**Lifting warehouse AGV, 1,000 kg class**

**Who and why**
- Warehouse integrators install and service fleets that bring pallets to pickers.
- They need a low robot that drives under a pallet stand, lifts it and carries it away.
- Volume: 600 a year.

**Load and stand**
- Payload 1,000 kg, including tall stacks, with its centre up to 200 mm off the middle.
- Existing stand: 1,286 x 1,086 mm over its legs, underside 290 mm over the floor. Its legs leave 1,198 mm clear one way and 998 mm the other.
- Pass under it with at least 20 mm to spare above and 50 mm at each side.
- Raise its feet at least 20 mm, in under 5 s, and hold it if power fails.

**Moving**
- Floor codes lie on a 1,350 mm grid; each stand has a code under its middle.
- Turn on the spot within one cell, laden, without the stand sweeping into the next. A quarter turn takes at most 3 s.
- 1.5 m/s empty, 1.2 m/s laden.
- Stop within 2 m of detecting a person; ISO 3691-4 applies.
- Cross floor joints with 5 mm steps.

**Power and surroundings**
- 48 V; 7.5 h on a charge at a mean 250 W.
- Docks itself with the existing charger, whose plug fits a 30 x 57 mm shroud centred 127 mm over the floor.
- Dry, dusty halls, 0 to 45 °C.

**Service and mass**
- At most 270 kg, for tail lifts.
- Electronics, drive wheels and battery can be changed on site with hand tools.

**Cost**
- Works cost at most EUR 9,000; tooling at most EUR 60,000 in all.

**Design reasoning**

**What the stand and the grid dictate**

The stand's underside is at 290 mm, so the lowered robot may be 270 mm high. I take 260 mm lowered and 320 mm raised. The first 30 mm of the 60 mm stroke closes the gap, and the rest lifts the feet 30 mm.

The stand's diagonal is √(1,286² + 1,086²) = 1,683 mm. If it turned with the robot, it would sweep well outside a 1,350 mm cell. The robot must therefore turn beneath a load that keeps its heading, which calls for a driven turntable on top of the lift. The body's corners are cut back at 40 degrees and its ends bowed, so that it spins inside a circle of about 1,233 mm over the bumpers.

**Keeping the drive wheels on the floor**

Two driven wheels on the middle axis let the robot spin about its own centre. Steered drive units would do so too, but need extra motors. The rest of the weight goes on four swivel casters.

A rigid frame on six wheels fails at the floor joints. With casters 420 mm ahead and 474 mm behind, a 5 mm step under the front pair raises the axle by 5 × 474/894 = 2.7 mm, and grip is lost. So each drive wheel shares a rocker with a front caster, and the rear casters share a beam that pivots in the middle. The chassis then rests on three points.

The rocker pivots are 250 mm ahead of the axle, beyond the worst load centre at 200 mm. The wheel is 250 mm behind the pivot and the caster's swivel 170 mm ahead. A centred payload puts 9.81 × 474/724 × 170/420 = 2.6 kN on the two drive wheels, and grip rises with load. A spring squeezed by 21 mm at 51 N/mm gives 1,070 N on each rocker, which presses its drive wheel harder on to the floor, laden or not. Rockers swing 2.5 degrees each way, or 10.9 mm at the wheel.

**Thrust and braking**

Each wheel has a 750 W servo with a brake on a 20:1 right-angle gearbox, giving 43 N m rated and 110 N m peak. On a 100 mm radius the pair gives 860 N and 2,200 N. Starting 1,240 kg at 0.5 m/s² takes 620 N, and rolling drag of about 1.5 % another 180 N.

The stop ramp is 0.7 m/s² lowered and 0.45 m/s² raised. Braking takes 1.5²/(2 × 0.7) = 1.6 m empty and 1.2²/(2 × 0.45) = 1.6 m laden. A laser scanner behind a slot in the nose watches ahead, pressure-sensitive edges run round both ends, and stop buttons sit on opposite corners.

**Lifting a tonne around a camera**

The floor code and the stand's code are both read on the spin axis, so a central screw or ram is ruled out. Four corner screws would work. Under the lift plate's corners, though, each must carry about 6.5 kN with the load 200 mm off centre, and all four must be kept in step and clean.

I use a linkage instead. Two cross shafts carry 65 mm levers, which swing 27.5 degrees either side of level for the 60 mm stroke. Four links push up the lift plate, a tie rod keeps the shafts in step, and one crank with a 30 mm throw drives them. All its pins run dry, in lined bushes and one lined spherical bearing, which suits the dust. Two posts in self-aligning bearings guide the plate and carry the hard stops.

Payload and lifted parts weigh about 10.3 kN, so the crank needs roughly 10.3 × 30 = 310 N m. Obliquity and friction bring the estimate to 370 N m. The 400:1 gearmotor is rated at 600 N m, and its 3.2 N m brake holds 3.2 × 400 = 1,280 N m. The crank turns about 155 degrees at 45 degrees/s, which is 3.4 s plus ramps. It ends near its dead centres, so it slows into both ends.

**Holding the stand's heading**

The turntable is a slewing ring with 108 teeth of module 3, driven by an 18-tooth pinion on a 400 W servo with a 40:1 gearbox: 240:1 in all, 270 N m and 75 degrees/s. A 1,000 kg load of 1.2 x 1.0 m, 200 mm off centre, has about 243 kg m². It reaches full speed in 1.31 × 243/270 = 1.2 s, and a quarter turn takes about 2.4 s.

The ring's 210 mm bore leaves the upper camera its view. The deck carries no wiring, so it turns without end.

**A deck that saves mass**

The deck is 960 x 750 mm. In 12 mm steel plate it would weigh 0.656 m² × 0.012 × 7,850 = 62 kg, and take the robot, which I estimate at 240 kg with a 19 kg deck, to 283 kg. A sand casting in A356-T6, with a 6 mm skin and 24 radial ribs, is estimated at 19 kg. Its hub is 26 mm deep and its rim 20 mm. Rubber pads grip the stand.

**Spending little on tools**

At 600 a year the chassis is laser-cut steel, mostly S355, welded and stress relieved, then faced or reamed where the pivots and the lift's shafts sit. This needs jigs but no dies. Rockers, levers and links are laser-cut plate too, and the brackets are laser-cut sheet, some of it bent.

The tooling aim decides the covers. An injection mould for a shell 810 mm wide would probably take most of it. Both shells are therefore vacuum formed in 4 mm ABS on one tool, with 3 degrees of draft, and differ only in their routed openings. The recesses that such a form can't release, for the stop buttons and the charging funnel, are small moulded inserts bonded in.

Gearmotors, wheels, casters, slewing ring, bushes, battery, drives and sensors are bought.

**Leads that move**

Leads to the turntable motor, upper camera and deck switch hang in two U-loops between lift and side webs. The wheel motors' leads lie in flat loops that the rockers only twist. The long leads are tied along the side webs, across the rear bulkhead and on the controller tray.

**Building and servicing it**

The painted chassis first takes its lights, the lift's guides and switches, the lower camera and the lift gearmotor. The linkage is built on the bench and lowered in; its shafts land in rests until short shafts are pushed in from outside. Then come the slewing ring, drivers, rockers, beam, electronics, battery and deck. The shells slide on last.

Lowered, the deck clears the shells by about 11 mm. Turned crosswise, it uncovers their top screws, so a shell comes off with six screws. A drive wheel passes out through its arch, with 3 mm round it while the rocker is held level.

**Check against the brief**

- Payload 1,000 kg, 200 mm off centre: the lift's drive is met by rating, 370 against 600 N m. Estimated stresses stay under yield, with the rocker at 220 of 355 MPa at 1.5 times the load; to be tested. Fatigue isn't shown: each lift can put up to 220/1.5 = 147 MPa on the rocker, and its welds have to be checked for that.
- Under the stand: met, with 30 mm above and 83 mm at each side, if the deck's long side lies along the stand's.
- Feet raised: met, 30 mm. Lift time: met on paper, about 4 s. Holding: met, 1,280 against 370 N m.
- Turning in a cell: met by size, with 1,233 mm for the robot and 1,296 mm for the stand with its flared corners. The turntable must hold the stand's heading within 2.5 degrees, which is to be tested. Quarter turn: 2.4 s before friction, to be tested.
- Speeds: 1.5 m/s met by the drive's rating, as 3,000/20/60 × π × 0.2 = 1.57 m/s; 1.2 m/s laden is a set limit below it.
- Stopping in 2 m: braking takes 1.6 m, which leaves 0.26 s to react, and only 0.2 s within the scanner's 1.9 m field. The delays of scanner, safety controller and drivers must be added up against that; to be tested. ISO 3691-4: to be assessed.
- 5 mm steps: missed from rest. The front casters, at about 4.5 kN, ask 0.58 × 4.5 = 2.6 kN, and peak thrust is 2.2 kN; with the load 200 mm ahead they carry 1.6 kN more and ask 3.5 kN. Larger casters, or more thrust and grip, have to be worked out before release. Until then it must arrive rolling, and that is to be tested. The computer must therefore plan no stop at a joint, a rule that isn't in the model yet. After a forced one there, the robot turns round under its load, drives off and comes back rolling, which is to be tested too.
- 48 V: met. 7.5 h: just missed on paper, 48 × 38.5/250 = 7.4 h. It needs a pack that still gives 250 × 7.5/48 = 39.1 Ah when aged; whether one fits the bay has still to be worked out, and the model has the 38.5 Ah pack.
- Charger: the plug's interface is met, with a 30 x 57 mm shroud at 127 mm; docking itself is to be tested.
- 0 to 45 °C and dust: to be tested.
- Mass: met on paper. Its parts add up to 240 kg, which leaves 30 kg for leads and paint; it must be weighed.
- Service: met by layout for drivers, boards, drive wheels and battery, though the battery comes out only with the deck off. Changing the lower camera, under the lift, is to be tested.
- Cost: not costed, neither the EUR 9,000 for works cost nor the EUR 60,000 for tooling; both need quotes. The shared shell tool, laser-cut plate and bought drives serve it.

There are three more weak spots. With a tall load 200 mm ahead, the chassis is estimated to pitch at 0.57 m/s². Pivots further forward would cost the load support toward the rear corners, so the stops are gentler instead. With the lift up, the ramp is 0.45 m/s². An edge then calls up the motors' peak torque and the brakes only at 0.06 m/s, too slow to pitch the load far; at higher speeds it starts the ramp, which lengthens the stop at an edge. Whether a tall load then stays level is to be tested. A gentle stop is missed if power fails: the wheel brakes pull with 2 × 3.2 × 20/0.1 = 1,280 N, which slows 1,240 kg at 1.0 m/s² even without rolling drag, and the chassis pitches on to the rockers' stops. Brakes of 0.9 N m would give (360 + 180)/1,240 = 0.44 m/s², but they would slow a lighter tall load harder, and hold the chassis less firmly against a load that is turning. Their torque has to be worked out before release; the model still has the 3.2 N m brakes. With the load toward a rear corner, the lighter drive wheel carries only about 1,000 N and can slip at peak torque. A torque limit for it, and how far the robot then runs on at an edge, are still to be settled. And only an edge guards the rear, so the robot backs up at 0.06 m/s. A raised stand reaches out past that edge, so the safety controller blocks reversing while the lift is up; the robot turns round under its load and drives off nose first.

design.py (build123d, millimetres) builds the pieces and their assembly, and ends with product, the parts list, where each made piece names the folder of its shop programs. Part 1 of 4:

FILE: design.py
"""Under-ride lifting AGV for 1,000 kg: x across, y forward, z up; drawn with the deck raised under a pallet stand."""
import math
from functools import cache

from build123d import *


UP, DOWN, RIGHT, LEFT, AHEAD, BACK = (0, 0, 1), (0, 0, -1), (1, 0, 0), (-1, 0, 0), (0, 1, 0), (0, -1, 0)
SIDES = (1, -1)
ON, UNDER = (Align.CENTER, Align.CENTER, Align.MIN), (Align.CENTER, Align.CENTER, Align.MAX)
CUT = Mode.SUBTRACT
PITCH = {3: 0.5, 4: 0.7, 5: 0.8, 6: 1, 8: 1.25, 10: 1.5, 12: 1.75}  # ISO metric coarse
CLEAR = {3: 3.4, 4: 4.5, 5: 5.5, 6: 6.6, 8: 9, 10: 11, 12: 13.5}
CORE = {3: 2.5, 4: 3.3, 5: 4.2, 6: 5, 8: 6.8, 10: 8.5, 12: 10.2}  # tap drills
SUNK_HEAD = 2.24  # ISO 10642 head, in diameters
RUN, PRESS, PLAY, LEAD = 0.04, 0.04, 0.2, 0.5  # running fit, interference, end play, lead-in chamfer
LINK_PLAY, SHAFT_PLAY, WELD_GAP = 0.6, 1, 0.4  # end play a side, where weldments set it; laser-cut hole over what is welded into it
CLINCH_HOLE, CLINCH_SHANK, CLINCH_NUT, STANDOFF_D = 5.4, 0.9, (7.9, 2), 4.2  # self-clinching M4 nut and M3 standoff


def sin(a):
    return math.sin(math.radians(a))


def cos(a):
    return math.cos(math.radians(a))


def tan(a):
    return math.tan(math.radians(a))


def heading(a):
    """In plan, a degrees from straight ahead toward the right."""
    return Vector(sin(a), cos(a))


def circle(d, count, start=0):
    return [(d / 2 * cos(start + k * 360 / count), d / 2 * sin(start + k * 360 / count)) for k in range(count)]


def grid(dx, dy):
    return [(i * dx / 2, j * dy / 2) for i in SIDES for j in SIDES]


def at(x, y, z, way=UP, x_dir=None):
    return Location(Plane((x, y, z), x_dir=x_dir or (AHEAD if abs(way[0]) > 0.99 else RIGHT), z_dir=way))


def lengthwise(x):
    """For a plate drawn in y and z, from x to the right."""
    return at(x, 0, 0, RIGHT)


def crosswise(y):
    """For a plate drawn in x and z, from y backward."""
    return at(0, y, 0, BACK)


# ---- Body in plan
BODY_X, NOSE_Y, NOSE_R, NOSE_A, NOSE_LAND = 405, 580, 925, 17, 8
CORNER_R, FACET_A = 24, 40
NOSE_C = Vector(0, NOSE_Y - NOSE_R)
CORNER_C = NOSE_C + heading(NOSE_A) * (NOSE_R - CORNER_R) + heading(NOSE_A + 90) * NOSE_LAND
FACET_L = (BODY_X - CORNER_R - CORNER_C.X) / cos(FACET_A)
SIDE_C = CORNER_C + heading(FACET_A + 90) * FACET_L
FACET_MID = (SIDE_C + CORNER_C) / 2 + heading(FACET_A) * CORNER_R
ENDS = (Rot(0, 0, 180), Rot(0, 0, 0))  # rear, front

# ---- Shell
SHELL_Z, SHELL_TOP, SHELL_T, SHELL_DRAFT, SHELL_EDGE, SEAM = 75, 222, 4, 3, 13, 8
PANEL_Y, WELL_D = 576, 570  # flat middle panel; opening for the lift
BEVEL, BEVEL_X, BEVEL_END, CREASE_RS = 18, 94, 45, (3, 2)  # shoulder along the bows and corners; where it ends beside the middle panel, and at what lean
DIMPLE_X, DIMPLE_Y, DIMPLE_D, DIMPLE_FLOOR, DIMPLE_H = 210, 445, 36, 18, 5
SHELL_SCREW_YS, SHELL_SCREW_Z = (158, 315), 86
SHELL_SIDE_HOLE, SHELL_TOP_HOLE = 7.5, 7  # room for the plastic to grow
SLEEVE, SIDE_WASHER = (6, 4.3, SHELL_T + PLAY), (12, 4.3, 1)  # a side screw tightens on its steel sleeve, and the shell slides under the washer
PORT_W, PORT_H, PORT_Z, PORT_OFF = 92, 127, 122, 17.5  # charging panel; the middle of its funnel, and the panel's own middle over that
FUNNEL_MOUTH, FUNNEL_THROAT, FUNNEL_DEPTH, FUNNEL_RISE = (74, 80), (29, 56), 18, 6
POCKET, POCKET_DEPTH, POCKET_FLOOR, STOP_OFF = (116, 42), 20, (44, 37), -30
STOP_ZS = (106, 168)  # rear, front
INSERT_T, INSERT_LAP, INSERT_GAP, INSERT_R, MOULD_DRAFT = 2.2, 5, 0.5, 4, 3
POWER_Z, POWER_HOLE, STOP_HOLE = 187, 22.4, 16.3
SCAN_Z, SCAN_W, SCAN_H = 132, 536, 40  # scanner slot
SERVICE_X, SERVICE_Z = 58, 176  # reset and brake release buttons over the slot

# ---- Chassis
FLOOR_Z, BASE_T = 26, 5
BASE_Z = FLOOR_Z - BASE_T
SKIRT_T, SKIRT_TOP = 3, 74
TAB_W, TAB_T, TAB_BELOW, TAB_ABOVE = 24, 4, 30, 10
WEB_X, WEB_T, WEB_REAR, WEB_WAIST = 205, 10, -403, 140
WEB_OUT, WEB_MID = WEB_X + WEB_T, WEB_X + WEB_T / 2
WEB_WINDOWS = [(378, 104, 150, 100), (108, 104, 104, 38), (-222, 88, 110, 66)]  # y, z, length, height
FINGER_YS, FINGER_W, FINGER_TOP, FINGER_ZS, FINGER_HOLE = (-54, 176), 18, 214, (160, 206), 7  # the harness is tied to them
RIB_T, RIB_TOP, RIB_EAR = 6, 80, (60, 88)  # bulkheads and outriggers
OUTRIGGER_X, OUTRIGGER_KNEE, OUTRIGGER_Z = 385, 300, 42
GUSSET_T, GUSSET_TOE, GUSSET_GAP = 10, 6, 9  # the gap keeps it and its bead out of the face mill's way
PAD_T, FACED_T, SKIM = 12, 15, 1  # plate that is faced after welding loses the skim
PAD_Z, SEAT_Z = FLOOR_Z + PAD_T, FLOOR_Z + FACED_T - SKIM
SEAT_LAND, SEAT_PAD_Y, BEAM_PAD_W = 112, 40, 124  # only the land under the pivot seats is faced
WHEEL_NOTCH, CASTER_HOLE, CAMERA_HOLE = (340, 88), 148, 80
RUNOUT_HOLE = 13  # in the base plate, under what is reamed or tapped after welding
ARCH_R, ARCH_IN, ARCH_TOP, ARCH_T, ARCH_EDGE, ARCH_GAP = 131, 103, 214, 5, 2, 1
LENS_Z, LENS_WRAP, LENS_FOOT, LENS_LAP, LENS_GAP, LENS_SCREW = 55, 18, 46, 3, 0.6, (50, 51)
LIGHT_L, LIGHT_H, BOARD_T = 128, 27, 1.6
BUMPER_Z, BUMPER_H, BUMPER_T, BUMPER_END = 37.5, 21, 11, 345
BUMPER_RAIL = [(7.5, 3), (6.7, 0)]  # half of the dovetail that the rubber snaps over
BUMPER_SCREW_Y, BUMPER_SCREW_A, BUMPER_LEAD_Y = 385, 13, 360

# ---- Running gear
WHEEL_D, WHEEL_W, WHEEL_OUT, TREAD, WHEEL_WEB, WHEEL_RIM = 200, 50, 399, 10, 15, 162
AXLE_Z = WHEEL_D / 2
WHEEL_SCREWS, HUB_SPIGOT = circle(135, 6), 110
FLANGE_D, FLANGE_T, FLANGE_HUB, FLANGE_RECESS, FLANGE_X = 152, 9, 46, (36, 11), 342
FLANGE_SPIGOT, FLANGE_NOSE, FLANGE_NOSE_D = 4, 12, 80
FLANGE_FACE = WHEEL_OUT - WHEEL_WEB - FLANGE_X
END_WASHER_T, CAP_T, CAP_SCREWS = 5, 2, circle(70, 2, 20)
AXLE_D, AXLE_KEY = 25, (8, 7, 36, 4, 3.3)  # DIN 6885: width, height, length, depth in shaft, in hub
ROCKER_X, ROCKER_T, ROCKER_R, ROCK = 333, 15, 60, 2.5  # the wheel rises and falls 10.9
DRIVE_X = ROCKER_X - ROCKER_T / 2
DRIVE_SCREWS, DRIVE_PILOT, DRIVE_L, DRIVE_AXIS, DRIVE_NECK = circle(100, 8, 22.5), 70, 99, 54, 105
PIVOT_Y, PIVOT_Z, PIVOT_D, BOSS_D, BOSS_L, BELLY = 250, 76, 25, 44, 60, 32  # laden, the drive wheels carry a third, and a load 200 ahead stays behind the pivots
RIB_YS = [-388, -221, 122, 274, 478]  # front faces
WEB_FRONT, STOP_ARM = RIB_YS[-1], PIVOT_Y - RIB_YS[2] + RIB_T
ROCKER_SOLE = PIVOT_Z - (PIVOT_Z - OUTRIGGER_Z) * cos(ROCK) + STOP_ARM * sin(ROCK)
SPRING_WIRE, SPRING_D, SPRING_COILS, SPRING_FREE = 6.5, 42, 8, 110
SPRING_X, SPRING_Y, SPRING_Z, SPRING_LUG, SPRING_LUG_HOLE, SPRING_PAD_W = DRIVE_X - 26, 86, 67, 50, 20, 40
SPRING_SCREW, SPRING_GUIDE = (16, 120, 12, 18, 24, 11), (44, 5, 27)  # ISO 7379: shoulder, thread and head; the guide's flange, its thickness, and spigot
SPRING_HEAD_Z = FLOOR_Z + FACED_T + SPRING_SCREW[1]
SPRING_L = SPRING_HEAD_Z - SPRING_GUIDE[1] - SPRING_Z
SPRING_STOP_Z = PIVOT_Z - (PIVOT_Z - SPRING_Z) / cos(ROCK) + (PIVOT_Y - SPRING_Y + SPRING_GUIDE[2] / 2) * tan(ROCK)
BEAM_Y, BEAM_HEEL, BEAM_ROCK = -474, 58, 3
BEAM_NECK_X, BEAM_NECK_R, BEAM_TOP = 116, 10, 158  # where the beam reaches out over a caster
BEAM_SOLE = PIVOT_Z - (PIVOT_Z - SEAT_Z - BEAM_HEEL * sin(BEAM_ROCK)) / cos(BEAM_ROCK)
BUFFER, BUFFER_X, BUFFER_SQUEEZE = (36, 30, 20), 84, 0.5  # they spring the beam, so that it shares a load's roll
SEAT_T, SEAT_L, SEAT_TOP, SEAT_SCREW = 20, 64, 23, 22
DOWEL, DOWEL_HOLE = (8, 20), 7.98
BUSH = {20: (23, 16.5, 30, 1.5), 25: (28, 21.5, 35, 1.5), 30: (34, 26, 42, 2)}  # seat, length, flange, wall
SEAT_OFF = BOSS_L / 2 + BUSH[PIVOT_D][3] + PLAY + SEAT_T / 2
CIRCLIP = {20: (19, 2.6, 4, 3.6), 25: (23.9, 3, 4.4, 4.2)}  # DIN 471: groove, back, lug, gap
CIRCLIP_T, GROOVE_W, PIN_TAIL, PIN_HEAD, PIN_COLLAR = 1.2, 1.3, 3, 3, 6
PIVOT_GRIP = 2 * SEAT_OFF + SEAT_T + SHAFT_PLAY
CASTER_H, CASTER_D, CASTER_W, CASTER_TRAIL, CASTER_GAP, CASTER_CROWN = 105, 75, 56, 30, 2, 2.5
CASTER_PLATE, CASTER_PLATE_T, CASTER_TOP_T, CASTER_SCREWS = (104, 84), 10, 7, grid(80, 60)
CASTER_X, CASTER_Y, REAR_CASTER_X = 293, 420, 180
CASTERS = [(s * CASTER_X, CASTER_Y) for s in SIDES] + [(s * REAR_CASTER_X, BEAM_Y) for s in SIDES]
CASTER_TOP = CASTER_H + CASTER_PLATE_T
ROCKER_NECK_Y, ROCKER_NECK_R, ROCKER_CREST_Y, ROCKER_TOP = 362, 20, 335, 185  # where a rocker reaches out over its caster
CASTER_GUSSET, CASTER_GUSSET_Y = (55, 45), 390  # length and height

STROKE, LEVER_L, LEVER_T, LEVER_HUB, LEVER_EYE = 60, 65, 20, 36, 22
LEVER_A = math.degrees(math.asin(STROKE / 2 / LEVER_L))
SHAFT_Z, TUBE_D, TUBE_BORE, STUB_D = 92, 48, 32, 30
TUBE_X = WEB_X - BUSH[STUB_D][3] - SHAFT_PLAY
STUB_FLANGE, STUB_FLANGE_T, STUB_L, STUB_LEAD, STUB_SCREWS = 66, 6, 35, 2, circle(48, 4, 45)
REST_W, REST_ZS, REST_GAP = 56, (-38, -12), 1.5  # a lift shaft lies in its rests until the short shafts pick it up
PIN_D, PIN_PRESS, LINK_T, LINK_W, ROD_EYE = 20, 0.03, 15, 38, 26
PIN_GRIP = BUSH[PIN_D][1] + 2 * LINK_PLAY
LINK_OFF = LINK_PLAY + BUSH[PIN_D][3]
FRAME_X, FRAME_Y, FRAME_NOSE, FRAME_Z, FRAME_T, FRAME_BORE = 178, 205, 152, 246, 15, 150
FRAME_SEAT, FRAME_TOP = FRAME_Z + SKIM, FRAME_Z + FRAME_T - SKIM  # the faced seats under and on the plate
LUG_Y, LUG_DROP, APRON_H, APRON_T, SYNC_X = 165, 22, 50, 4, 110
FORK_LEVER_X = SYNC_X - 2 * LINK_OFF - LINK_T - LEVER_T  # a second lever carries the lever pin beyond the tie rod
SHAFT_YS = (61 - LUG_Y, 61 + LUG_Y)
ARM_PINS = [Vector(y - LEVER_L * cos(LEVER_A), SHAFT_Z + STROKE / 2) for y in SHAFT_YS]  # y, z
SYNC_PINS = [Vector(y + STROKE / 2, SHAFT_Z + LEVER_L * cos(LEVER_A)) for y in SHAFT_YS]
LUG_PINS = [Vector(y, FRAME_Z - LUG_DROP) for y in (-LUG_Y, LUG_Y)]
LINK_L, TIE_L = (LUG_PINS[0] - ARM_PINS[0]).length, 2 * LUG_Y
CRANK_C, THROW, ROD_L = Vector(372, 110), 30, 151.5
CRANK_D, CRANK_T, CRANK_PILOT, CRANK_SCREWS, CRANK_SINK = 96, 24, 30, circle(68, 6)[1:], 3.4
CRANK_X = SYNC_X + LEVER_T + 1 - CRANK_T
BALL_EYE, GUIDE_EYE = (35, 12, 16, 29), (42, 16, 20, 35.5)  # GE20 and GE25: seat, outer width, inner width, sphere
BALL_SEAT, GUIDE_SEAT = BALL_EYE[0] - PRESS, GUIDE_EYE[0] - PRESS
ROD_X = SYNC_X + LEVER_T + LINK_OFF


def crank_angle(pin):
    reach = pin - CRANK_C
    return math.degrees(math.atan2(reach.Y, reach.X) - math.acos((reach.length**2 + THROW**2 - ROD_L**2) / (2 * reach.length * THROW)))


CRANK_A = crank_angle(SYNC_PINS[1])
CRANK_PIN = CRANK_C + Vector(cos(CRANK_A), sin(CRANK_A)) * THROW
HOIST_D, HOIST_L, HOIST_NOSE, HOIST_FOOT, HOIST_X = 124, 145, 6, (136, 172, 14), 30
HOIST_SCREWS = [(x, s * 73) for x in (-50, 0, 50) for s in SIDES]
LIFT_PAD_W, LIFT_PAD_T, LIFT_PAD_WINDOW = 150, 15, (100, 110)
POST_X, POST_D, POST_COLLAR, POST_FLOAT = 180, 25, 40, 14  # the wide screw hole lets a post find its guide
GUIDE_PLAY = 0.08  # the polymer bearing's bore is E10, and so stays free on its post at 0 C
OVERRUN = 2.5  # hard stops beyond the stroke; the crank's dead centres lie 1 over and 1.3 under it
POST_WASHER, STOP_WASHER = (24, 13, 2.5), (48, 10.5, 5)  # the lower one is the upper hard stop
GUIDE_W, GUIDE_L, GUIDE_H, GUIDE_LIP, GUIDE_SCREWS = 50, 76, 35, (34, 6), grid(54, 17)
GUIDE_Z = WEB_WAIST - GUIDE_H
GUIDE_CLIP, GUIDE_GROOVE = (1.75, 4.1, 5.9, 7.1, 2.5), (44.5, 1.85)  # DIN 472, 42: thickness, back, lug, gap, plier hole; its groove
GUIDE_GROOVE_Z = GUIDE_H - GUIDE_LIP[1] - GUIDE_EYE[1] - PLAY - GUIDE_CLIP[0]
POST_L, POST_NECK = FRAME_SEAT - GUIDE_Z + OVERRUN, FRAME_SEAT - WEB_WAIST - STROKE - OVERRUN
LOOP_X, LOOP_Y, LOOP_Z, LOOP_BOTTOM = 80, 64, 168, 66  # the leads that ride with the lift: where they are clamped to it, and how low they hang
HANGER_W, HANGER_T = 20, 5

MODULE, RING_TEETH, PINION_TEETH, BACKLASH, PINION_A = 3, 108, 18, 0.2, 129
PINION_R = MODULE * (RING_TEETH + PINION_TEETH) / 2
PINION_AT = (PINION_R * cos(PINION_A), PINION_R * sin(PINION_A))
RING_BORE, RING_RACE, RING_COLLAR, RING_H, RING_LIFT, RING_FACE = 210, 259, 308, 27, 4, 20
RING_SCREWS, RING_DOWELS, DECK_SCREWS, EYE_TAPS = circle(232, 8, 22.5), circle(232, 2), circle(286, 8, 22.5), circle(286, 4)  # M12 eyes lift the robot by its deck
PINION_H, PINION_HUB, PINION_BORE, PINION_RECESS, PINION_KEY, PINION_Z = 32, (36, 10), 20, (26, 5), (6, 6, 25, 3.5, 2.8), FRAME_TOP - 7
SLEW_SCREWS, SLEW_PILOT, SLEW_BOX, SLEW_L, SLEW_AXIS, SLEW_NECK = circle(70, 4, 45), 50, 66, 90, 58, 50
DECK_W, DECK_L, DECK_R, DECK_T, DECK_RIM, DECK_EDGE = 750, 960, 140, 6, 20, 5
DECK_BORE, DECK_HUB, DECK_DEPTH, DECK_WALL, DECK_RIB, DECK_RIBS, CAST_DRAFT = 244, 322, 26, 8, 12, 24, 2
DECK_TAPER, DECK_TURN = (260, 340), 90  # where the ribs rise to the rim's depth; the deck stands crosswise
DECK_Z = FRAME_TOP + RING_LIFT + RING_H + DECK_DEPTH
MAT, MAT_R, MAT_AT = (220, 240, 3), 15, grid(500, 520)
CARRY_Z = DECK_Z + MAT[2]
ZERO_Y, ZERO_W, ZERO_TOP, ZERO_REACH, ZERO_SCREW, ZERO_FACE = -187, 90, 279, 34, 15, 286.5

# ---- Electrics and their brackets
SHEET_T = 2
BATTERY, BATTERY_Y, BATTERY_ARMS, CLAMP_T = (404, 158, 165.8), (RIB_YS[0] + RIB_YS[1] - RIB_T) / 2, (380, 30), 5
HORN_Z = SHELL_TOP - DIMPLE_H - SHELL_T
CLAMP_Z, CLAMP_YS, CLAMP_W, CLAMP_PAD, CLAMP_PAD_X = HORN_Z - CLAMP_T, (-345, -362, -379), 56, (60, 40, 6), 165  # the foam pads are squeezed by 30 %
TRAY_Z, TRAY_Y, TRAY_ENDS, TRAY_YS, HORN_Y = 178, 384, (264, 470), (315, 362, 410), 428
SHELF_Y, SHELF_XS = 273, (-160, -60, 150)  # the ties of the leads that cross on the tray
TRAY_TOP = TRAY_Z + SHEET_T
COMPUTER_AT, COMPUTER, COMPUTER_EAR = (-128, TRAY_Y), (130, 110, 32), 63
RADIO_AT, RADIO, RADIO_EAR = (156, 415), (70, 60, 24), 38
BOARD_AT, BOARD, BOARD_SCREWS, STANDOFF_H = (30, TRAY_Y), (130, 100), grid(120, 90), 8
PLUG_PITCH, PLUG_Z = 12, TRAY_TOP + STANDOFF_H + 4
REAR_PLUGS = ["supply", "safety", "rear left light", "lift high", "deck zero", "battery", "rear right light", "speaker", "drivers"]
FRONT_PLUGS = ["front left light", "computer", "front right light"]
PLUGS = {name: ((k - (len(row) - 1) / 2) * PLUG_PITCH * spread, edge * BOARD[1] / 2) for row, edge, spread in ((REAR_PLUGS, -1, 1), (FRONT_PLUGS, 1, 3)) for k, name in enumerate(row)}
POWER_Y, POWER_ZS, POWER_EAR, EAR_T = -340, (100, 165), 38, 3
PANEL_X, PANEL_MID, PANEL_L, PANEL_H, PANEL_FOOT, PANEL_SCREW = 337, -267, 230, 156, 28, (17, 95)
AMP, AMP_Z, AMP_SCREWS, AMP_PLUG = (160, 90, 36), 74, grid(70, 104), (55, 24)
CAMERA, CAMERA_SCREWS, CAMERA_LENS = (44, 44, 30), circle(48, 2, 45), 24
HAT_X, HAT_H, HAT_W, HAT_FOOT, HAT_SCREW, BRIDGE_SCREW = 56, 84, 50, 28, 73, 90
SWITCH_X, SWITCH_ZS, SWITCH, SWITCH_SCREWS = -58, (131, 187), (18, 28, 10.5), [(-5, -7), (5, -7)]  # they sense 7 over their middle
SWITCH_PLATE_T, SWITCH_SLOT, CHECK_X = 3, 5, -20  # the check switch sits beside the lower one, more than its width away
SOCKET_Y, SOCKET_EAR, SOCKET_BODY, UPRIGHT = -547, 26, (24, 50, 39), (72, 144, 10)
SHROUD, SHROUD_T, SHROUD_MOUTH, SHROUD_DEPTH = (30, 57), 3, 5, 20  # it lines the plug up before the pins arrive
SOCKET_Z = PORT_Z + FUNNEL_RISE - round(FUNNEL_DEPTH * sin(SHELL_DRAFT))
BAY_W, BAY_Z, BAY_TOP, BAY_ROOF, SCANNER_Y, SCANNER_SCREW = 550, 76, 196, (60, 518, 562), 528, 22
SPEAKER_AT, CHARGER_AT, RESISTOR_AT = (270, 160), (308, -425), (-308, -425)  # on the floor
STRAP_W, STRAP_T, STRAP_HEAD, STRAP_EYE = 4.8, 1.3, (8, 7.9, 5.6), (5.3, 1.9)  # cable ties
HARNESS_WS, BUNDLE_D = (24, 31), 18  # beside the right and the left web; across the rear and the tray
CLIPS = {15: (14.5, 6.74, 293), 10: (13, 5.34, 285)}  # P-clips: from the bundle to the screw, straight rubber, and how far it goes round
CLIP_DS, CLIP_W, CLIP_T, CLIP_LINER, CLIP_BEND, CLIP_FOOT = list(CLIPS), 12, 0.8, 1.5, 1.5, 1.8
MOTOR_TIE_Y = -146
PANEL_CLIP, WEB_CLIPS = (107, 128), [(LOOP_Y + CLIPS[15][0], 132), (285, 152)]  # their screws: along and up the drive panel; y and z on the webs

# ---- Stand and pallet
STAND_W, STAND_L, STAND_TOP, STAND_BEAM, STAND_LEG, STAND_FOOT = 1286, 1086, 380, 56, 42, 30
BEARER_YS, BEARER_W = (170, 330), 60
PALLET, FORK_X, FORK_W, FORK_H, FORK_Z = (1200, 1000, 160), 264, 378, 86, 90


# ======== Sketches and features that several pieces share
def plan_points(inset):
    r = CORNER_R - inset
    return [SIDE_C + heading(90) * r, SIDE_C + heading(FACET_A) * r, CORNER_C + heading(FACET_A) * r,
            CORNER_C + heading(NOSE_A) * r, NOSE_C + heading(NOSE_A) * (NOSE_R - inset), Vector(0, NOSE_Y - inset)]


def end_line(inset, start):
    """Round the front end, from y = start on the right to the same on the left."""
    right = plan_points(inset)
    with BuildLine() as line:
        for s in SIDES:
            p = [(s * v.X, v.Y) for v in right]
            Line((p[0][0], start), p[0])
            RadiusArc(p[0], p[1], -s * (CORNER_R - inset))
            Line(p[1], p[2])
            RadiusArc(p[2], p[3], -s * (CORNER_R - inset))
            Line(p[3], p[4])
        ThreePointArc(right[4], right[5], (-right[4].X, right[4].Y))
    return Wire(line.edges())


@cache
def plan(inset):
    """The body's outline: straight sides, cut corners, bowed ends."""
    front = end_line(inset, 0)
    with BuildSketch() as outline:
        make_face([*front.edges(), *(Rot(0, 0, 180) * front).edges()])
    return outline.sketch


def rounded(points, radius):
    with BuildSketch() as outline:
        Polygon(*points, align=None)
        fillet(outline.vertices(), radius)
    face = outline.face()
    return face if face.normal_at().Z > 0 else -face


def both_sides(points):
    return points + [(-x, y) for x, y in reversed(points)]


def two_eyes(length, r0, r1):
    """A lever from an eye of r0 at the origin to one of r1 along x."""
    lean = (r0 - r1) / length
    rise = math.sqrt(1 - lean**2)
    a, b = (r0 * lean, r0 * rise), (length + r1 * lean, r1 * rise)
    with BuildSketch() as outline:
        with BuildLine():
            ThreePointArc(a, (-r0, 0), (a[0], -a[1]))
            Line((a[0], -a[1]), (b[0], -b[1]))
            ThreePointArc((b[0], -b[1]), (length + r1, 0), b)
            Line(b, a)
        make_face()
    return outline.sketch


def fold_line(points):
    """Middle line of a bent sheet, with inner radii of one thickness."""
    with BuildLine() as middle:
        FilletPolyline(*points, radius=1.5 * SHEET_T)
    return Wire(middle.edges())


def folded(points):
    left, right = (fold_line(points).offset_2d(SHEET_T / 2, side=side, closed=False) for side in (Side.LEFT, Side.RIGHT))
    with BuildSketch() as section:
        ends = [Edge.make_line(p, min(right @ 0, right @ 1, key=lambda q: (q - p).length)) for p in (left @ 0, left @ 1)]
        make_face([*left.edges(), *right.edges(), *ends])
    return section.sketch


def turned(points):
    """Half section (radius, height) for a revolve about z."""
    with BuildSketch(Plane.XZ) as section:
        Polygon(*points, align=None)
    return section.sketch


def gear(teeth):
    """Involute spur gear, 20 degrees, with a tooth on +x."""
    pitch = MODULE * teeth / 2
    base, tip, root = pitch * cos(20), pitch + MODULE, pitch - 1.25 * MODULE
    involute = lambda r: math.degrees(math.tan(math.acos(base / r)) - math.acos(base / r))
    half = lambda r: 90 / teeth - math.degrees(BACKLASH / 2 / pitch) + involute(pitch) - involute(max(r, base))
    radii = [max(base, root) + (tip - max(base, root)) * f for f in (0, 0.15, 0.4, 0.7, 1)]
    point = lambda r, a: (r * cos(a), r * sin(a))
    edges = []
    for k in range(teeth):
        a, b = k * 360 / teeth, (k + 1) * 360 / teeth
        for s in SIDES:
            edges.append(Edge.make_spline([Vector(point(r, a + s * half(r))) for r in radii]))
            if root < base:
                edges.append(Edge.make_line(point(root, a + s * half(root)), point(base, a + s * half(root))))
        edges.append(Edge.make_three_point_arc(point(tip, a - half(tip)), point(tip, a), point(tip, a + half(tip))))
        edges.append(Edge.make_three_point_arc(point(root, a + half(root)), point(root, (a + b) / 2), point(root, b - half(root))))
    face = Face(Wire(edges))
    return face if face.normal_at().Z > 0 else -face


def frustum(mouth, floor, z0, z1, shift=(0, 0), r=INSERT_R):
    """From a rounded rectangle at z0 to another, shifted, at z1."""
    with BuildPart() as solid:
        for size, place in ((mouth, (0, 0, z0)), (floor, (*shift, z1))):
            with BuildSketch(Plane(place)):
                RectangleRounded(*size, r)
        loft(ruled=True)
    return solid.part


def holes(places, d):
    with Locations(*places):
        Hole(d / 2)


def pockets(places, d, depth):
    with Locations(*places):
        Cylinder(d / 2, depth, align=UNDER, mode=CUT)


def drill_depth(m, depth):
    return depth + 3 * PITCH[m]


def blind_taps(places, m, depth):
    pockets(places, m, depth)
    pockets(places, CORE[m], drill_depth(m, depth))


def lead_in(places, d):
    with Locations(*places):
        Cone(d / 2 - LEAD, d / 2 + LEAD, 2 * LEAD, align=UNDER, mode=CUT)


def countersinks(places, m, depth=None):
    with Locations(*places):
        CounterSinkHole(CLEAR[m] / 2, SUNK_HEAD * m / 2, depth, counter_sink_angle=90)


def on_top(points, z):
    return [(x, y, z) for x, y in points]


def ring(d, bore, z0, z1):
    with Locations((0, 0, z0)):
        Cylinder(d / 2, z1 - z0, align=ON)
        if bore:
            Cylinder(bore / 2, z1 - z0, align=ON, mode=CUT)


def block(x0, x1, y0, y1, z0, z1, mode=Mode.ADD):
    with Locations(((x0 + x1) / 2, (y0 + y1) / 2, (z0 + z1) / 2)):
        Box(abs(x1 - x0), abs(y1 - y0), abs(z1 - z0), mode=mode)


# ======== Places on the body's walls
def facet(side, z):
    """Middle of a front corner's facet, looking out."""
    return at(side * FACET_MID.X, FACET_MID.Y, z, (side * sin(FACET_A), cos(FACET_A), 0), (-cos(FACET_A), side * sin(FACET_A), 0))


def wall(x, y, a, z):
    """On the shell's leaning skin at height z, over the point x, y of its lower edge, which faces a."""
    foot = Vector(x, y) - heading(a) * (z - SHELL_Z) * tan(SHELL_DRAFT)
    return at(foot.X, foot.Y, z, (sin(a) * cos(SHELL_DRAFT), cos(a) * cos(SHELL_DRAFT), sin(SHELL_DRAFT)), (-cos(a), sin(a), 0))


SHELL_SCREWS = [wall(s * BODY_X, y, s * 90, SHELL_SCREW_Z) for s in SIDES for y in SHELL_SCREW_YS]
DIMPLES = [(s * DIMPLE_X, DIMPLE_Y, SHELL_TOP - DIMPLE_H) for s in SIDES]
PORT, POWER = wall(0, PANEL_Y, 0, PORT_Z), wall(0, PANEL_Y, 0, POWER_Z)
SERVICE = [wall(s * SERVICE_X, PANEL_Y, 0, SERVICE_Z) for s in SIDES]  # reset, brake release
STOP_POCKETS = [wall(FACET_MID.X, FACET_MID.Y, FACET_A, z) for z in STOP_ZS]
LENS_SCREWS = [facet(s, LENS_SCREW[1]) * Pos(u * LENS_SCREW[0], 0, 0) for s in SIDES for u in SIDES]
BUMPER_LEADS = [at(s * BODY_X, BUMPER_LEAD_Y, BUMPER_Z, (s, 0, 0)) for s in SIDES]  # an edge uses the one on the robot's left
BUMPER_SCREWS = [at(s * BODY_X, BUMPER_SCREW_Y, BUMPER_Z, (s, 0, 0)) for s in SIDES] + [
    at(NOSE_R * sin(a), NOSE_C.Y + NOSE_R * cos(a), BUMPER_Z, (sin(a), cos(a), 0), UP) for a in (BUMPER_SCREW_A, 0, -BUMPER_SCREW_A)]


# ======== Shells, their inserts and lenses
def shoulder(inset):
    """What the bevel takes off the right half of the front bow and its corner."""
    z, lean = SHELL_TOP - BEVEL, (cos(BEVEL_END), sin(BEVEL_END) * cos(45), sin(BEVEL_END) * sin(45))
    back = (z - SHELL_Z) * tan(SHELL_DRAFT) + inset * math.sqrt(2)
    wedge = lambda r: [(r + BEVEL, z - BEVEL), (r + BEVEL, z + 2 * BEVEL), (r - 2 * BEVEL, z + 2 * BEVEL)]
    with BuildPart() as cutter:
        revolve(Pos(NOSE_C) * turned(wedge(NOSE_R - back)), Axis(NOSE_C, UP), 90)
        split(bisect_by=Plane((BEVEL_X, PANEL_Y - (z - SHELL_Z) * tan(SHELL_DRAFT), z), z_dir=lean).offset(-inset))
        extrude(Pos(FACET_MID) * Rot(0, 0, 90 - FACET_A) * turned(wedge(-back)), FACET_L, both=True)
    return cutter.part


@cache
def shell_form(inset, below=0):
    """The solid under the shell's skin (inset 0) or under its inner face."""
    with BuildPart() as form:
        extrude(Pos(0, 0, SHELL_Z - below) * plan(inset - below * tan(SHELL_DRAFT)), SHELL_TOP - inset - SHELL_Z + below, UP, taper=SHELL_DRAFT)
        fillet(form.edges().group_by(Axis.Z)[-1], SHELL_EDGE - inset)
        split(bisect_by=Plane(PORT).offset(-inset), keep=Keep.BOTTOM)
        bevel = shoulder(inset)
        add([bevel, mirror(bevel, Plane.YZ, mode=Mode.PRIVATE)], mode=CUT)
        cut = form.faces().filter_by_position(Axis.Z, SHELL_TOP - 0.65 * BEVEL - inset / 2, SHELL_TOP - 0.3 * BEVEL - inset / 2)
        fillet(list(dict.fromkeys(cut.edges())), CREASE_RS[inset > 0])
        spread = inset * math.tan(math.atan2(DIMPLE_H, (DIMPLE_D - DIMPLE_FLOOR) / 2) / 2)
        with Locations(*[(x, y, z - inset) for x, y, z in DIMPLES]):
            Cone(DIMPLE_FLOOR / 2 + spread, DIMPLE_D / 2 + spread, DIMPLE_H, align=ON, mode=CUT)
    return form.part


def arch_outline(grow=0):
    """In y and z."""
    with BuildSketch() as outline:
        with Locations((0, AXLE_Z)):
            Circle(ARCH_R + grow)
        with Locations((0, ARCH_TOP + grow)):
            Rectangle(3 * ARCH_R, ARCH_R, align=(Align.CENTER, Align.MIN), mode=CUT)
        fillet(outline.vertices().group_by(Axis.Y)[-1], 30 + grow)
    return outline.sketch


def window(place, w, h, r=INSERT_R + INSERT_GAP):
    with BuildSketch(Plane(place)) as outline:
        RectangleRounded(w, h, r)
    return outline.sketch


@cache
def shell_half():
    with BuildPart() as shell:
        add(shell_form(0))
        add(shell_form(SHELL_T, 1), mode=CUT)
        split(bisect_by=Plane((0, SEAM / 2, 0), z_dir=AHEAD))
        holes([(0, 0, SHELL_TOP)], WELL_D)
        extrude(lengthwise(0) * arch_outline(ARCH_GAP), BODY_X + 1, both=True, mode=CUT)
        pockets(DIMPLES, SHELL_TOP_HOLE, 2 * SHELL_T)
        pockets([p * Pos(0, 0, 1) for p in SHELL_SCREWS], SHELL_SIDE_HOLE, 2 * SHELL_T)
    return shell.part


def from_ahead(place, depth=0):
    """All windows are routed in one set-up, along y."""
    return at(*(place * Pos(0, 0, -depth)).position, AHEAD)


PORT_WINDOW = (from_ahead(PORT * Pos(0, PORT_OFF - INSERT_LAP, 0)), PORT_W + 2 * INSERT_GAP, PORT_H + 2 * INSERT_GAP + 2 * INSERT_LAP)
STOP_WINDOWS = [(from_ahead(p), POCKET[0] * cos(FACET_A), POCKET[1]) for p in STOP_POCKETS]
SCAN_WINDOW, SCAN_DEPTH = (at(0, NOSE_Y, SCAN_Z, AHEAD), SCAN_W, SCAN_H, 10), 54
SERVICE_WINDOWS = [from_ahead(p, SHELL_T / 2) for p in SERVICE]


def make_rear_shell():
    with BuildPart() as shell:
        add(shell_half())
        extrude(window(*PORT_WINDOW), 2 * SHELL_T, both=True, mode=CUT)
        extrude(window(*STOP_WINDOWS[0]), SCAN_DEPTH, both=True, mode=CUT)
    return shell.part


def make_front_shell():
    with BuildPart() as shell:
        add(shell_half())
        extrude(window(*SCAN_WINDOW), -SCAN_DEPTH, mode=CUT)
        extrude(window(*STOP_WINDOWS[1]), SCAN_DEPTH, both=True, mode=CUT)
        pockets([p * Pos(0, 0, SHELL_T) for p in SERVICE_WINDOWS], POWER_HOLE, 2 * SHELL_T)
    return shell.part


def grown(size, by):
    return tuple(v + 2 * by for v in size)


def insert_plate(size):
    """Face flush with the shell, and a flange that is bonded behind it."""
    lean = SHELL_T * tan(MOULD_DRAFT)
    with BuildPart() as plate:
        add(frustum(grown(size, -lean), size, 0, -SHELL_T))
        with BuildSketch(Plane.XY.offset(-SHELL_T)):
            RectangleRounded(*grown(size, INSERT_LAP), INSERT_R + INSERT_LAP)
        extrude(amount=-INSERT_T)
        add(frustum(grown(size, -INSERT_T - lean / 2), grown(size, lean / 2 - INSERT_T), -INSERT_T, -SHELL_T - INSERT_T, r=2), mode=CUT)
    return plate.part


def make_charging_funnel():
    """The panel that holds the funnel and the power button."""
    shift = (0, FUNNEL_RISE)
    with BuildPart() as funnel:
        add(Pos(0, PORT_OFF) * insert_plate((PORT_W, PORT_H)))
        add(frustum(grown(FUNNEL_MOUTH, 1.5), grown(FUNNEL_THROAT, 3), -1, -FUNNEL_DEPTH, shift, INSERT_R + 2))
        add(frustum(FUNNEL_MOUTH, FUNNEL_THROAT, 0, -FUNNEL_DEPTH, shift), mode=CUT)
        holes([PORT.inverse() * POWER], POWER_HOLE)
        split(bisect_by=Plane((0, PORT_OFF - PORT_H / 2 - INSERT_GAP, 0), z_dir=AHEAD))  # no flange over the skirt
    return funnel.part


def make_stop_pocket():  # an insert, as the formed shell can have no undercut
    """Bonded behind the shell's window; a ramp runs out of it toward the bow."""
    shift, back = (STOP_OFF, 0), -SHELL_T - INSERT_T
    with BuildPart() as pocket:
        with BuildSketch(Plane.XY.offset(-SHELL_T)):
            RectangleRounded(*grown(POCKET, INSERT_LAP + 1), INSERT_R + INSERT_LAP)
        extrude(amount=-INSERT_T)
        add(frustum(grown(POCKET, 2), grown(POCKET_FLOOR, 2), back, -POCKET_DEPTH - INSERT_T, shift, INSERT_R + 2))
        add(frustum(POCKET, POCKET_FLOOR, -SHELL_T, -POCKET_DEPTH, shift), mode=CUT)
        holes([(STOP_OFF, 0, -POCKET_DEPTH)], STOP_HOLE)
    return pocket.part


LENS_END = FACET_L / 2 + CORNER_R * sin(FACET_A - NOSE_A) + LENS_WRAP * cos(FACET_A - NOSE_A)


def lens_room(inset):
    """The body as seen from the front right facet."""
    return facet(1, 0).inverse() * Solid.extrude(plan(inset).face(), (0, 0, 2 * SKIRT_TOP))


def make_lens():
    """Runs along the facet and a little way round on to the bow; x along the facet, y up, z out."""
    with BuildPart() as lens:
        block(2 - FACET_L / 2 + LENS_GAP, LENS_END - 1 - LENS_GAP, LENS_Z + LENS_GAP, SKIRT_TOP - LENS_GAP, -30, 1)
        add(lens_room(0), mode=Mode.INTERSECT)
        add(lens_room(SKIRT_T), mode=CUT)
        block(-LIGHT_L / 2, LIGHT_L / 2, LENS_FOOT, LENS_Z + LENS_LAP, -2 * SKIRT_T, -SKIRT_T)  # flange
        holes([(s * LENS_SCREW[0], LENS_SCREW[1]) for s in SIDES], CLEAR[3])
    return lens.part


def make_mirrored_lens():
    with BuildPart() as lens:
        add(mirror(make_lens(), Plane.YZ, mode=Mode.PRIVATE))
    return lens.part


LIGHT_SCREWS = [(s * LENS_SCREW[0], LENS_SCREW[1] - LENS_FOOT - LIGHT_H / 2) for s in SIDES]
LIGHT_FREE = LENS_Z + LENS_LAP - LENS_FOOT - LIGHT_H / 2  # below this the board lies flat on the lens's flange, and carries no parts


def make_light_board():
    with BuildPart() as board:
        Box(LIGHT_L, LIGHT_H, BOARD_T, align=ON)
        holes(LIGHT_SCREWS, 3.2)
    return board.part


def edge_sweep(half):
    sweep(at(BODY_X, BUMPER_END, BUMPER_Z, AHEAD, UP) * rounded(both_sides(half), 0.5), Pos(0, 0, BUMPER_Z) * end_line(0, BUMPER_END))


def make_edge_rail():
    with BuildPart() as rail:
        edge_sweep(BUMPER_RAIL)
        countersinks([p * Pos(0, 0, BUMPER_RAIL[0][1]) for p in BUMPER_SCREWS], 4, 2 * SKIRT_T)
        pockets([p * Pos(0, 0, SKIRT_T) for p in BUMPER_LEADS], 7, SKIRT_T)
    return rail.part


def make_safety_edge():
    """Two-lipped rubber switching profile, unpierced; its foot snaps over the rail and hides the screws."""
    with BuildPart() as edge:
        edge_sweep(BUMPER_RAIL + [(BUMPER_H / 2, 0), (BUMPER_H / 2, 7), (7.5, BUMPER_T), (2.5, BUMPER_T), (1, 8)])
    return edge.part


PANEL_FEET = [(s * (PANEL_X - PANEL_SCREW[0]), PANEL_MID + k * PANEL_SCREW[1]) for s in SIDES for k in SIDES]
HAT_FEET = [(s * HAT_SCREW, 0) for s in SIDES]
UNIT_FEET = [(x + s * POWER_EAR, y) for x, y in (SPEAKER_AT, CHARGER_AT, RESISTOR_AT) for s in SIDES]
SPRINGS = [(s * SPRING_X, SPRING_Y) for s in SIDES]
SEAT_TAPS, SEAT_DOWELS = grid(2 * SEAT_OFF, 2 * SEAT_SCREW), [(s * SEAT_OFF, 0) for s in SIDES]
BEAM_TAPS, BEAM_DOWELS = ([(y, x) for x, y in points] for points in (SEAT_TAPS, SEAT_DOWELS))


def make_base_plate():
    """Open under the holes of its pads, so that drills, reamers and taps run out freely."""
    with BuildPart() as plate:
        extrude(plan(SKIRT_T), BASE_T, UP)
        with BuildSketch():
            with Locations(*[(s * BODY_X, 0) for s in SIDES]):
                RectangleRounded(2 * (BODY_X - WHEEL_NOTCH[0]), 2 * WHEEL_NOTCH[1], 10)
        extrude(amount=BASE_T, mode=CUT)
        holes(CASTERS, CASTER_HOLE)
        holes([(0, 0)], CAMERA_HOLE)
        holes(SPRINGS, CLEAR[12])
        with Locations(*[(s * ROCKER_X, PIVOT_Y) for s in SIDES]):
            holes(SEAT_TAPS + SEAT_DOWELS, RUNOUT_HOLE)
        with Locations((0, BEAM_Y)):
            holes(BEAM_TAPS + BEAM_DOWELS, RUNOUT_HOLE)
        with Locations((HOIST_X, CRANK_C.X)):
            holes(HOIST_SCREWS, RUNOUT_HOLE)
        holes(PANEL_FEET + HAT_FEET, 5)
        holes(UNIT_FEET, 4)
    return plate.part


WEB_STUBS = [(y, SHAFT_Z) for y in SHAFT_YS]
WEB_STUB_TAPS = [(y + u, z + v) for y, z in WEB_STUBS for u, v in STUB_SCREWS]
WEB_GUIDE_HOLES = [(u, GUIDE_Z + GUIDE_H / 2 + v) for u, v in GUIDE_SCREWS]
WEB_POWER_TAPS = [(POWER_Y + s * POWER_EAR, z) for z in POWER_ZS for s in SIDES]
WEB_EDGE_TAPS = [at(y, z, WEB_T / 2, AHEAD) for ys, z in ((CLAMP_YS, CLAMP_Z), (TRAY_YS, TRAY_Z), ((DIMPLE_Y,), HORN_Z)) for y in ys]
EDGE_TAP, WEB_LEAD = 12, (463, PLUG_Z)
WEB_TIE_HOLES = [(y, z) for y in FINGER_YS for z in FINGER_ZS]


def make_side_web():
    """Drawn in y and z."""
    fingers = [(y + u, z) for y in reversed(FINGER_YS) for u, z in both_sides([(FINGER_W / 2, WEB_WAIST), (FINGER_W / 2, FINGER_TOP)])]
    outline = [(WEB_REAR, FLOOR_Z), (WEB_FRONT, FLOOR_Z), (WEB_FRONT, HORN_Z), (HORN_Y, HORN_Z), (HORN_Y, TRAY_Z), (296, TRAY_Z),
               (264, WEB_WAIST), *fingers, (-262, WEB_WAIST), (-300, 186), (-330, CLAMP_Z), (WEB_REAR, CLAMP_Z)]
    with BuildPart() as web:
        extrude(rounded(outline, 3), WEB_T)
        with BuildSketch():
            for y, z, length, height in WEB_WINDOWS:
                with Locations((y, z)):
                    RectangleRounded(length, height, 16)
        extrude(amount=WEB_T, mode=CUT)
        holes([WEB_LEAD], 14)
        holes(WEB_TIE_HOLES, FINGER_HOLE)
        holes(WEB_STUBS, STUB_D)
        lead_in(on_top(WEB_STUBS, WEB_T), STUB_D)
        holes(WEB_STUB_TAPS + WEB_CLIPS, 5)
        holes(WEB_GUIDE_HOLES, CLEAR[8])
        holes(WEB_POWER_TAPS, 4)
        blind_taps(WEB_EDGE_TAPS, 5, EDGE_TAP)
    return web.part


RIB_TAPS = [(s * RIB_EAR[0], RIB_EAR[1]) for s in SIDES]


def make_bulkhead():
    """Drawn in x and z; deepest in the middle, where it bends most and is tapped for brackets."""
    x, z = RIB_EAR
    with BuildPart() as rib:
        with BuildSketch():
            Polygon(*both_sides([(WEB_X, FLOOR_Z), (WEB_X, RIB_TOP), (2 * x, RIB_TOP), (x + 8, z + 8)]), align=None)
        extrude(amount=RIB_T)
        holes(RIB_TAPS, 5)
    return rib.part


def make_outrigger():
    """Carries a spring pad out from the side web; its low end stops the wheel's fall."""
    with BuildPart() as rib:
        with BuildSketch():
            Polygon((WEB_OUT, FLOOR_Z), (OUTRIGGER_X, FLOOR_Z), (OUTRIGGER_X, OUTRIGGER_Z), (OUTRIGGER_KNEE + 18, OUTRIGGER_Z),
                    (OUTRIGGER_KNEE, OUTRIGGER_Z + 16), (WEB_OUT + 12, RIB_TOP), (WEB_OUT, RIB_TOP), align=None)
        extrude(amount=RIB_T)
    return rib.part


def make_seat_gusset():
    """Stands on a seat pad in line with the fourth bulkhead, and ends short of the faced land."""
    foot, toe = FLOOR_Z + FACED_T, ROCKER_X - SEAT_LAND / 2 - GUSSET_GAP
    with BuildPart() as gusset:
        with BuildSketch():
            Polygon((WEB_OUT, foot), (toe, foot), (toe, foot + GUSSET_TOE), (WEB_OUT + 12, RIB_TOP), (WEB_OUT, RIB_TOP), align=None)
        extrude(amount=GUSSET_T)
    return gusset.part


BEAM_PAD_YS = (SOCKET_Y + UPRIGHT[2] - BEAM_Y, RIB_YS[0] - RIB_T - BEAM_Y)


def make_seat_pad():
    """Drawn about the pivot, and turned round for the left side; two dowels set the wheel's toe."""
    with BuildPart() as pad:
        block(WEB_OUT - ROCKER_X, SEAT_LAND / 2, -SEAT_PAD_Y, SEAT_PAD_Y, 0, FACED_T)
        block(-SEAT_LAND / 2, SEAT_LAND / 2, -SEAT_PAD_Y, SEAT_PAD_Y, FACED_T - SKIM, FACED_T, CUT)
        holes(SEAT_TAPS, 10)
        holes(SEAT_DOWELS, DOWEL_HOLE)
    return pad.part


def make_beam_pad():
    """Its wings carry the buffers; its ends, where the upright and the bulkhead are welded on, stay unfaced."""
    with BuildPart() as pad:
        with BuildSketch() as outline:
            with Locations((0, sum(BEAM_PAD_YS) / 2)):
                Rectangle(BEAM_PAD_W, BEAM_PAD_YS[1] - BEAM_PAD_YS[0])
            Rectangle(2 * BUFFER_X + BUFFER[0] + 2, BUFFER[1] + 10)
            fillet([v for v in outline.vertices() if abs(v.Y) < BUFFER[1]], 6)
        extrude(amount=FACED_T)
        block(-BEAM_PAD_W, BEAM_PAD_W, -SEAT_LAND / 2, SEAT_LAND / 2, FACED_T - SKIM, FACED_T, CUT)
        holes(BEAM_TAPS, 10)
        holes(BEAM_DOWELS, DOWEL_HOLE)
    return pad.part


def make_spring_pad():
    with BuildPart() as pad:
        Box(SPRING_PAD_W, 2 * (RIB_YS[2] - RIB_T - SPRING_Y), FACED_T, align=ON)
        holes([(0, 0)], SPRING_SCREW[2])
    return pad.part

def make_shaft_rest():
    """Drawn about a lift shaft's axis."""
    with BuildPart() as rest:
        block(-REST_W / 2, REST_W / 2, *REST_ZS, 0, WEB_T)
        holes([(0, 0)], TUBE_D + 2 * REST_GAP)
    return rest.part


SOCKET_TAPS = [(s * SOCKET_EAR, 0) for s in SIDES]


def make_socket_upright():
    """Takes the docking push; drawn about the socket."""
    w, h, t = UPRIGHT
    with BuildPart() as upright:
        block(-w / 2, w / 2, FLOOR_Z - SOCKET_Z, FLOOR_Z - SOCKET_Z + h, 0, t)
        fillet(upright.edges().filter_by(Axis.Z).group_by(Axis.Y)[-1], 8)
        extrude(window(Location(), *grown(SHROUD, SHROUD_T + 0.4), 4), t, mode=CUT)
        holes(SOCKET_TAPS, 4)
    return upright.part


def make_battery_floor():
    """Its spine carries the beam pad's load on to the second bulkhead; its arms steady the battery."""
    with BuildPart() as floor:
        with BuildSketch() as outline:
            Rectangle(BEAM_PAD_W, RIB_YS[1] - RIB_T - RIB_YS[0])
            Rectangle(*BATTERY_ARMS)
            fillet([v for v in outline.vertices() if abs(v.Y) < BATTERY_ARMS[1]], 8)
        extrude(amount=PAD_T)
    return floor.part


LIFT_PAD_YS = (RIB_YS[3] - CRANK_C.X, WEB_FRONT - RIB_T - CRANK_C.X)
LIFT_SLOT = HOIST_FOOT[1] + PLAY


def make_lift_pad():
    """The lift gearbox's foot sits in the slot, which takes the rod's pull."""
    with BuildPart() as pad:
        block(-LIFT_PAD_W / 2, LIFT_PAD_W / 2, *LIFT_PAD_YS, 0, LIFT_PAD_T)
        block(-LIFT_PAD_W, LIFT_PAD_W, -LIFT_SLOT / 2, LIFT_SLOT / 2, PAD_T, LIFT_PAD_T, CUT)
        with BuildSketch():
            RectangleRounded(*LIFT_PAD_WINDOW, 12)
        extrude(amount=LIFT_PAD_T, mode=CUT)
        holes(HOIST_SCREWS, 10)
    return pad.part


def make_skirt():
    start = SIDE_C + heading(FACET_A - 90) * 2
    end = NOSE_A - math.degrees((LENS_WRAP - NOSE_LAND) / NOSE_R)
    notch = [start + heading(FACET_A) * (CORNER_R - 20), start + heading(FACET_A) * (CORNER_R + 20),
             NOSE_C + heading(end) * (NOSE_R + 20), NOSE_C + heading(end) * (NOSE_R - 20)]
    with BuildPart() as skirt:
        extrude(Pos(0, 0, BASE_Z) * (plan(0) - plan(SKIRT_T)), SKIRT_TOP - BASE_Z, UP)
        split(bisect_by=Plane((0, 0, 0), z_dir=AHEAD))
        extrude(lengthwise(0) * arch_outline(WELD_GAP / 2), BODY_X + 1, both=True, mode=CUT)
        for s in SIDES:  # notches for the lenses
            extrude(Pos(0, 0, LENS_Z) * rounded([(s * p.X, p.Y) for p in notch], 1), SKIRT_TOP, UP, mode=CUT)
        for places, d in ((LENS_SCREWS, 3), (BUMPER_SCREWS, CLINCH_HOLE), (BUMPER_LEADS, 7)):
            pockets([p * Pos(0, 0, 1) for p in places], d, 2 * SKIRT_T)
    return skirt.part


def make_wheel_arch():
    """Guards the wheel and closes the skirt over it; drawn in y and z, with its back on the base plate's edge."""
    with BuildPart() as arch:
        extrude(arch_outline(), ARCH_T, UP)
        fillet(arch.edges().group_by(Axis.Z)[-1], ARCH_EDGE)
        holes([(0, AXLE_Z)], 2 * ARCH_IN)
        block(-ARCH_R, ARCH_R, -ARCH_R, BASE_Z, 0, ARCH_T, CUT)
    return arch.part


def make_shell_tab():
    with BuildPart() as tab:
        extrude(rounded([(-TAB_W / 2, -TAB_BELOW), (TAB_W / 2, -TAB_BELOW), (TAB_W / 2, TAB_ABOVE), (-TAB_W / 2, TAB_ABOVE)], 3), TAB_T)
        holes([(0, 0)], 4)
    return tab.part


BOSS_HOLE = BOSS_D + WELD_GAP


def make_rocker_arm():
    """Drawn in y and z: gearbox behind the pivot, caster ahead of it; the toe passes under the front stop button."""
    toe, belly = CASTER_Y + CASTER_PLATE[1] / 2 - 6, PIVOT_Z - BELLY
    with BuildPart() as arm:
        with BuildSketch() as outline:
            Polygon((0, ROCKER_SOLE), (PIVOT_Y - 48, ROCKER_SOLE), (PIVOT_Y - 30, belly), (PIVOT_Y + 30, belly), (ROCKER_NECK_Y, CASTER_TOP), (toe, CASTER_TOP), (toe, CASTER_TOP + 12),
                    (CASTER_Y, 140), (CASTER_GUSSET_Y, ROCKER_TOP), (ROCKER_CREST_Y, ROCKER_TOP), (PIVOT_Y - 60, 116), (130, 116), (40, 144), (0, 144), align=None)
            fillet([v for v in outline.vertices() if v.X < PIVOT_Y + BELLY or math.isclose(v.X, toe)], 5)
            fillet(outline.vertices().filter_by_position(Axis.X, ROCKER_CREST_Y, CASTER_Y), ROCKER_NECK_R)
        extrude(amount=ROCKER_T)
        with Locations((0, AXLE_Z)):
            Cylinder(ROCKER_R, ROCKER_T, align=ON)
        holes([(0, AXLE_Z)], DRIVE_PILOT)
        holes([(u, AXLE_Z + v) for u, v in DRIVE_SCREWS], CLEAR[8])
        holes([(PIVOT_Y, PIVOT_Z)], BOSS_HOLE)
    return arm.part


def make_spring_lug():
    """Drawn about the spring; welded to the rocker's inner face."""
    with BuildPart() as lug:
        with BuildSketch():
            Circle(SPRING_LUG / 2)
            Rectangle(DRIVE_X - SPRING_X, SPRING_LUG, align=(Align.MIN, Align.CENTER))
        extrude(amount=ROCKER_T)
        holes([(0, 0)], SPRING_LUG_HOLE)
    return lug.part


def make_wheel_spring():
    with BuildPart() as spring:
        ring(SPRING_D, SPRING_D - 2 * SPRING_WIRE, 0, SPRING_L)
    return spring.part


GUIDE_BORE, GUIDE_SPIGOT = SPRING_SCREW[0] + 0.5, SPRING_HEAD_Z - SPRING_STOP_Z


def make_spring_guide():
    """The spring's upper seat; its spigot guides the coils and stops the wheel's rise."""
    flange, t, spigot = SPRING_GUIDE
    with BuildPart() as guide:
        ring(flange, GUIDE_BORE, -t, 0)
        ring(spigot, GUIDE_BORE, -GUIDE_SPIGOT, -t)
    return guide.part


def make_buffer():
    with BuildPart() as buffer:
        Box(*BUFFER, align=ON)
    return buffer.part


def make_caster_beam():
    """Drawn in x and z; it lies on two buffers, and its heels stop on the beam pad."""
    toe, flat = REAR_CASTER_X + CASTER_PLATE[0] / 2 - 6, SEAT_Z + BUFFER[2] - BUFFER_SQUEEZE
    with BuildPart() as beam:
        with BuildSketch() as outline:
            Polygon(*both_sides([(BEAM_HEEL, BEAM_SOLE), (BEAM_HEEL, flat), (BUFFER_X + BUFFER[0] / 2, flat), (BEAM_NECK_X, CASTER_TOP), (toe, CASTER_TOP), (toe, CASTER_TOP + 12), (BEAM_NECK_X, BEAM_TOP), (40, 128)]), align=None)
            fillet([v for v in outline.vertices() if math.isclose(abs(v.X), BEAM_NECK_X)], BEAM_NECK_R)
        extrude(amount=ROCKER_T)
        holes([(0, PIVOT_Z)], BOSS_HOLE)
    return beam.part


def sleeve_section(d, bore, half):
    r, b = d / 2, bore / 2
    return [(b + LEAD, -half), (r - LEAD, -half), (r, LEAD - half), (r, half - LEAD), (r - LEAD, half), (b + LEAD, half), (b, half - LEAD), (b, LEAD - half)]


def make_pivot_boss():
    with BuildPart() as boss:
        revolve(turned(sleeve_section(BOSS_D, BUSH[PIVOT_D][0], BOSS_L / 2)), Axis.Z)
    return boss.part


def make_caster_plate():
    with BuildPart() as plate:
        with BuildSketch():
            RectangleRounded(*CASTER_PLATE, 10)
        extrude(amount=CASTER_PLATE_T)
        holes(CASTER_SCREWS, 8)
    return plate.part


def make_caster_gusset():
    """Drawn from the rocker's inner face; it braces the plate of a front caster, which stands inboard of the arm."""
    length, height = CASTER_GUSSET
    with BuildPart() as gusset:
        with BuildSketch():
            Polygon((0, 0), (length, 0), (length, GUSSET_TOE), (GUSSET_TOE, height), (0, height), align=None)
        extrude(amount=GUSSET_T)
    return gusset.part


SEAT_H = PIVOT_Z - SEAT_Z
SEAT_HOLES = [at(s * SEAT_SCREW, SEAT_TOP, SEAT_T / 2, AHEAD) for s in SIDES]
SEAT_LOCK, LOCK_L = at(0, SEAT_TOP, SEAT_T / 2, AHEAD), 10  # set screw on the pin
SEAT_DOWEL, DOWEL_SLIP = at(0, -SEAT_H, SEAT_T / 2, BACK), (DOWEL[0] + 0.02, 12)


def make_pivot_seat():
    """Drawn about its bore, foot down."""
    with BuildPart() as seat:
        block(-SEAT_L / 2, SEAT_L / 2, -SEAT_H, SEAT_TOP, 0, SEAT_T)
        holes([(0, 0)], PIVOT_D)
        lead_in([(0, 0, SEAT_T)], PIVOT_D)
        holes(SEAT_HOLES, CLEAR[10])
        pockets([SEAT_LOCK], 6, SEAT_TOP)
        pockets([SEAT_DOWEL], *DOWEL_SLIP)
        pockets([SEAT_DOWEL], DOWEL[0] - 0.3, DOWEL_SLIP[1] + 2)
        lead_in([SEAT_DOWEL], DOWEL_SLIP[0])
    return seat.part


def pin_end(d, z):
    """Circlip groove from z, and the chamfered end beyond it."""
    r, groove, end = (d - RUN) / 2, CIRCLIP[d][0] / 2, z + GROOVE_W + PIN_TAIL
    return [(r, z), (groove, z), (groove, z + GROOVE_W), (r, z + GROOVE_W), (r, end - 1), (r - 1, end), (0, end)]


def pin_head(d):
    r = (d + PIN_COLLAR) / 2
    return [(0, -PIN_HEAD), (r - LEAD, -PIN_HEAD), (r, LEAD - PIN_HEAD), (r, 0)]


PIVOT_END, CENTRE_D = PIVOT_GRIP + GROOVE_W + PIN_TAIL, 5  # centre hole for lathe and grinder
PIVOT_PIN = pin_head(PIVOT_D) + [((PIVOT_D - RUN) / 2, 0)] + pin_end(PIVOT_D, PIVOT_GRIP)[:-1] + [(CENTRE_D / 2, PIVOT_END), (0, PIVOT_END - CENTRE_D / 2 / tan(30))]


def make_pivot_pin():
    with BuildPart() as pin:
        revolve(turned(PIVOT_PIN), Axis.Z)
    return pin.part


FLANGE_L = FLANGE_FACE + FLANGE_NOSE
FLANGE_SEAT = FLANGE_L - FLANGE_RECESS[1]
CAP_TAP = 8


def keyway(bore, key, length, play=0):
    block(0, bore / 2 + key[4], -(key[0] + play) / 2, (key[0] + play) / 2, 0, length, CUT)
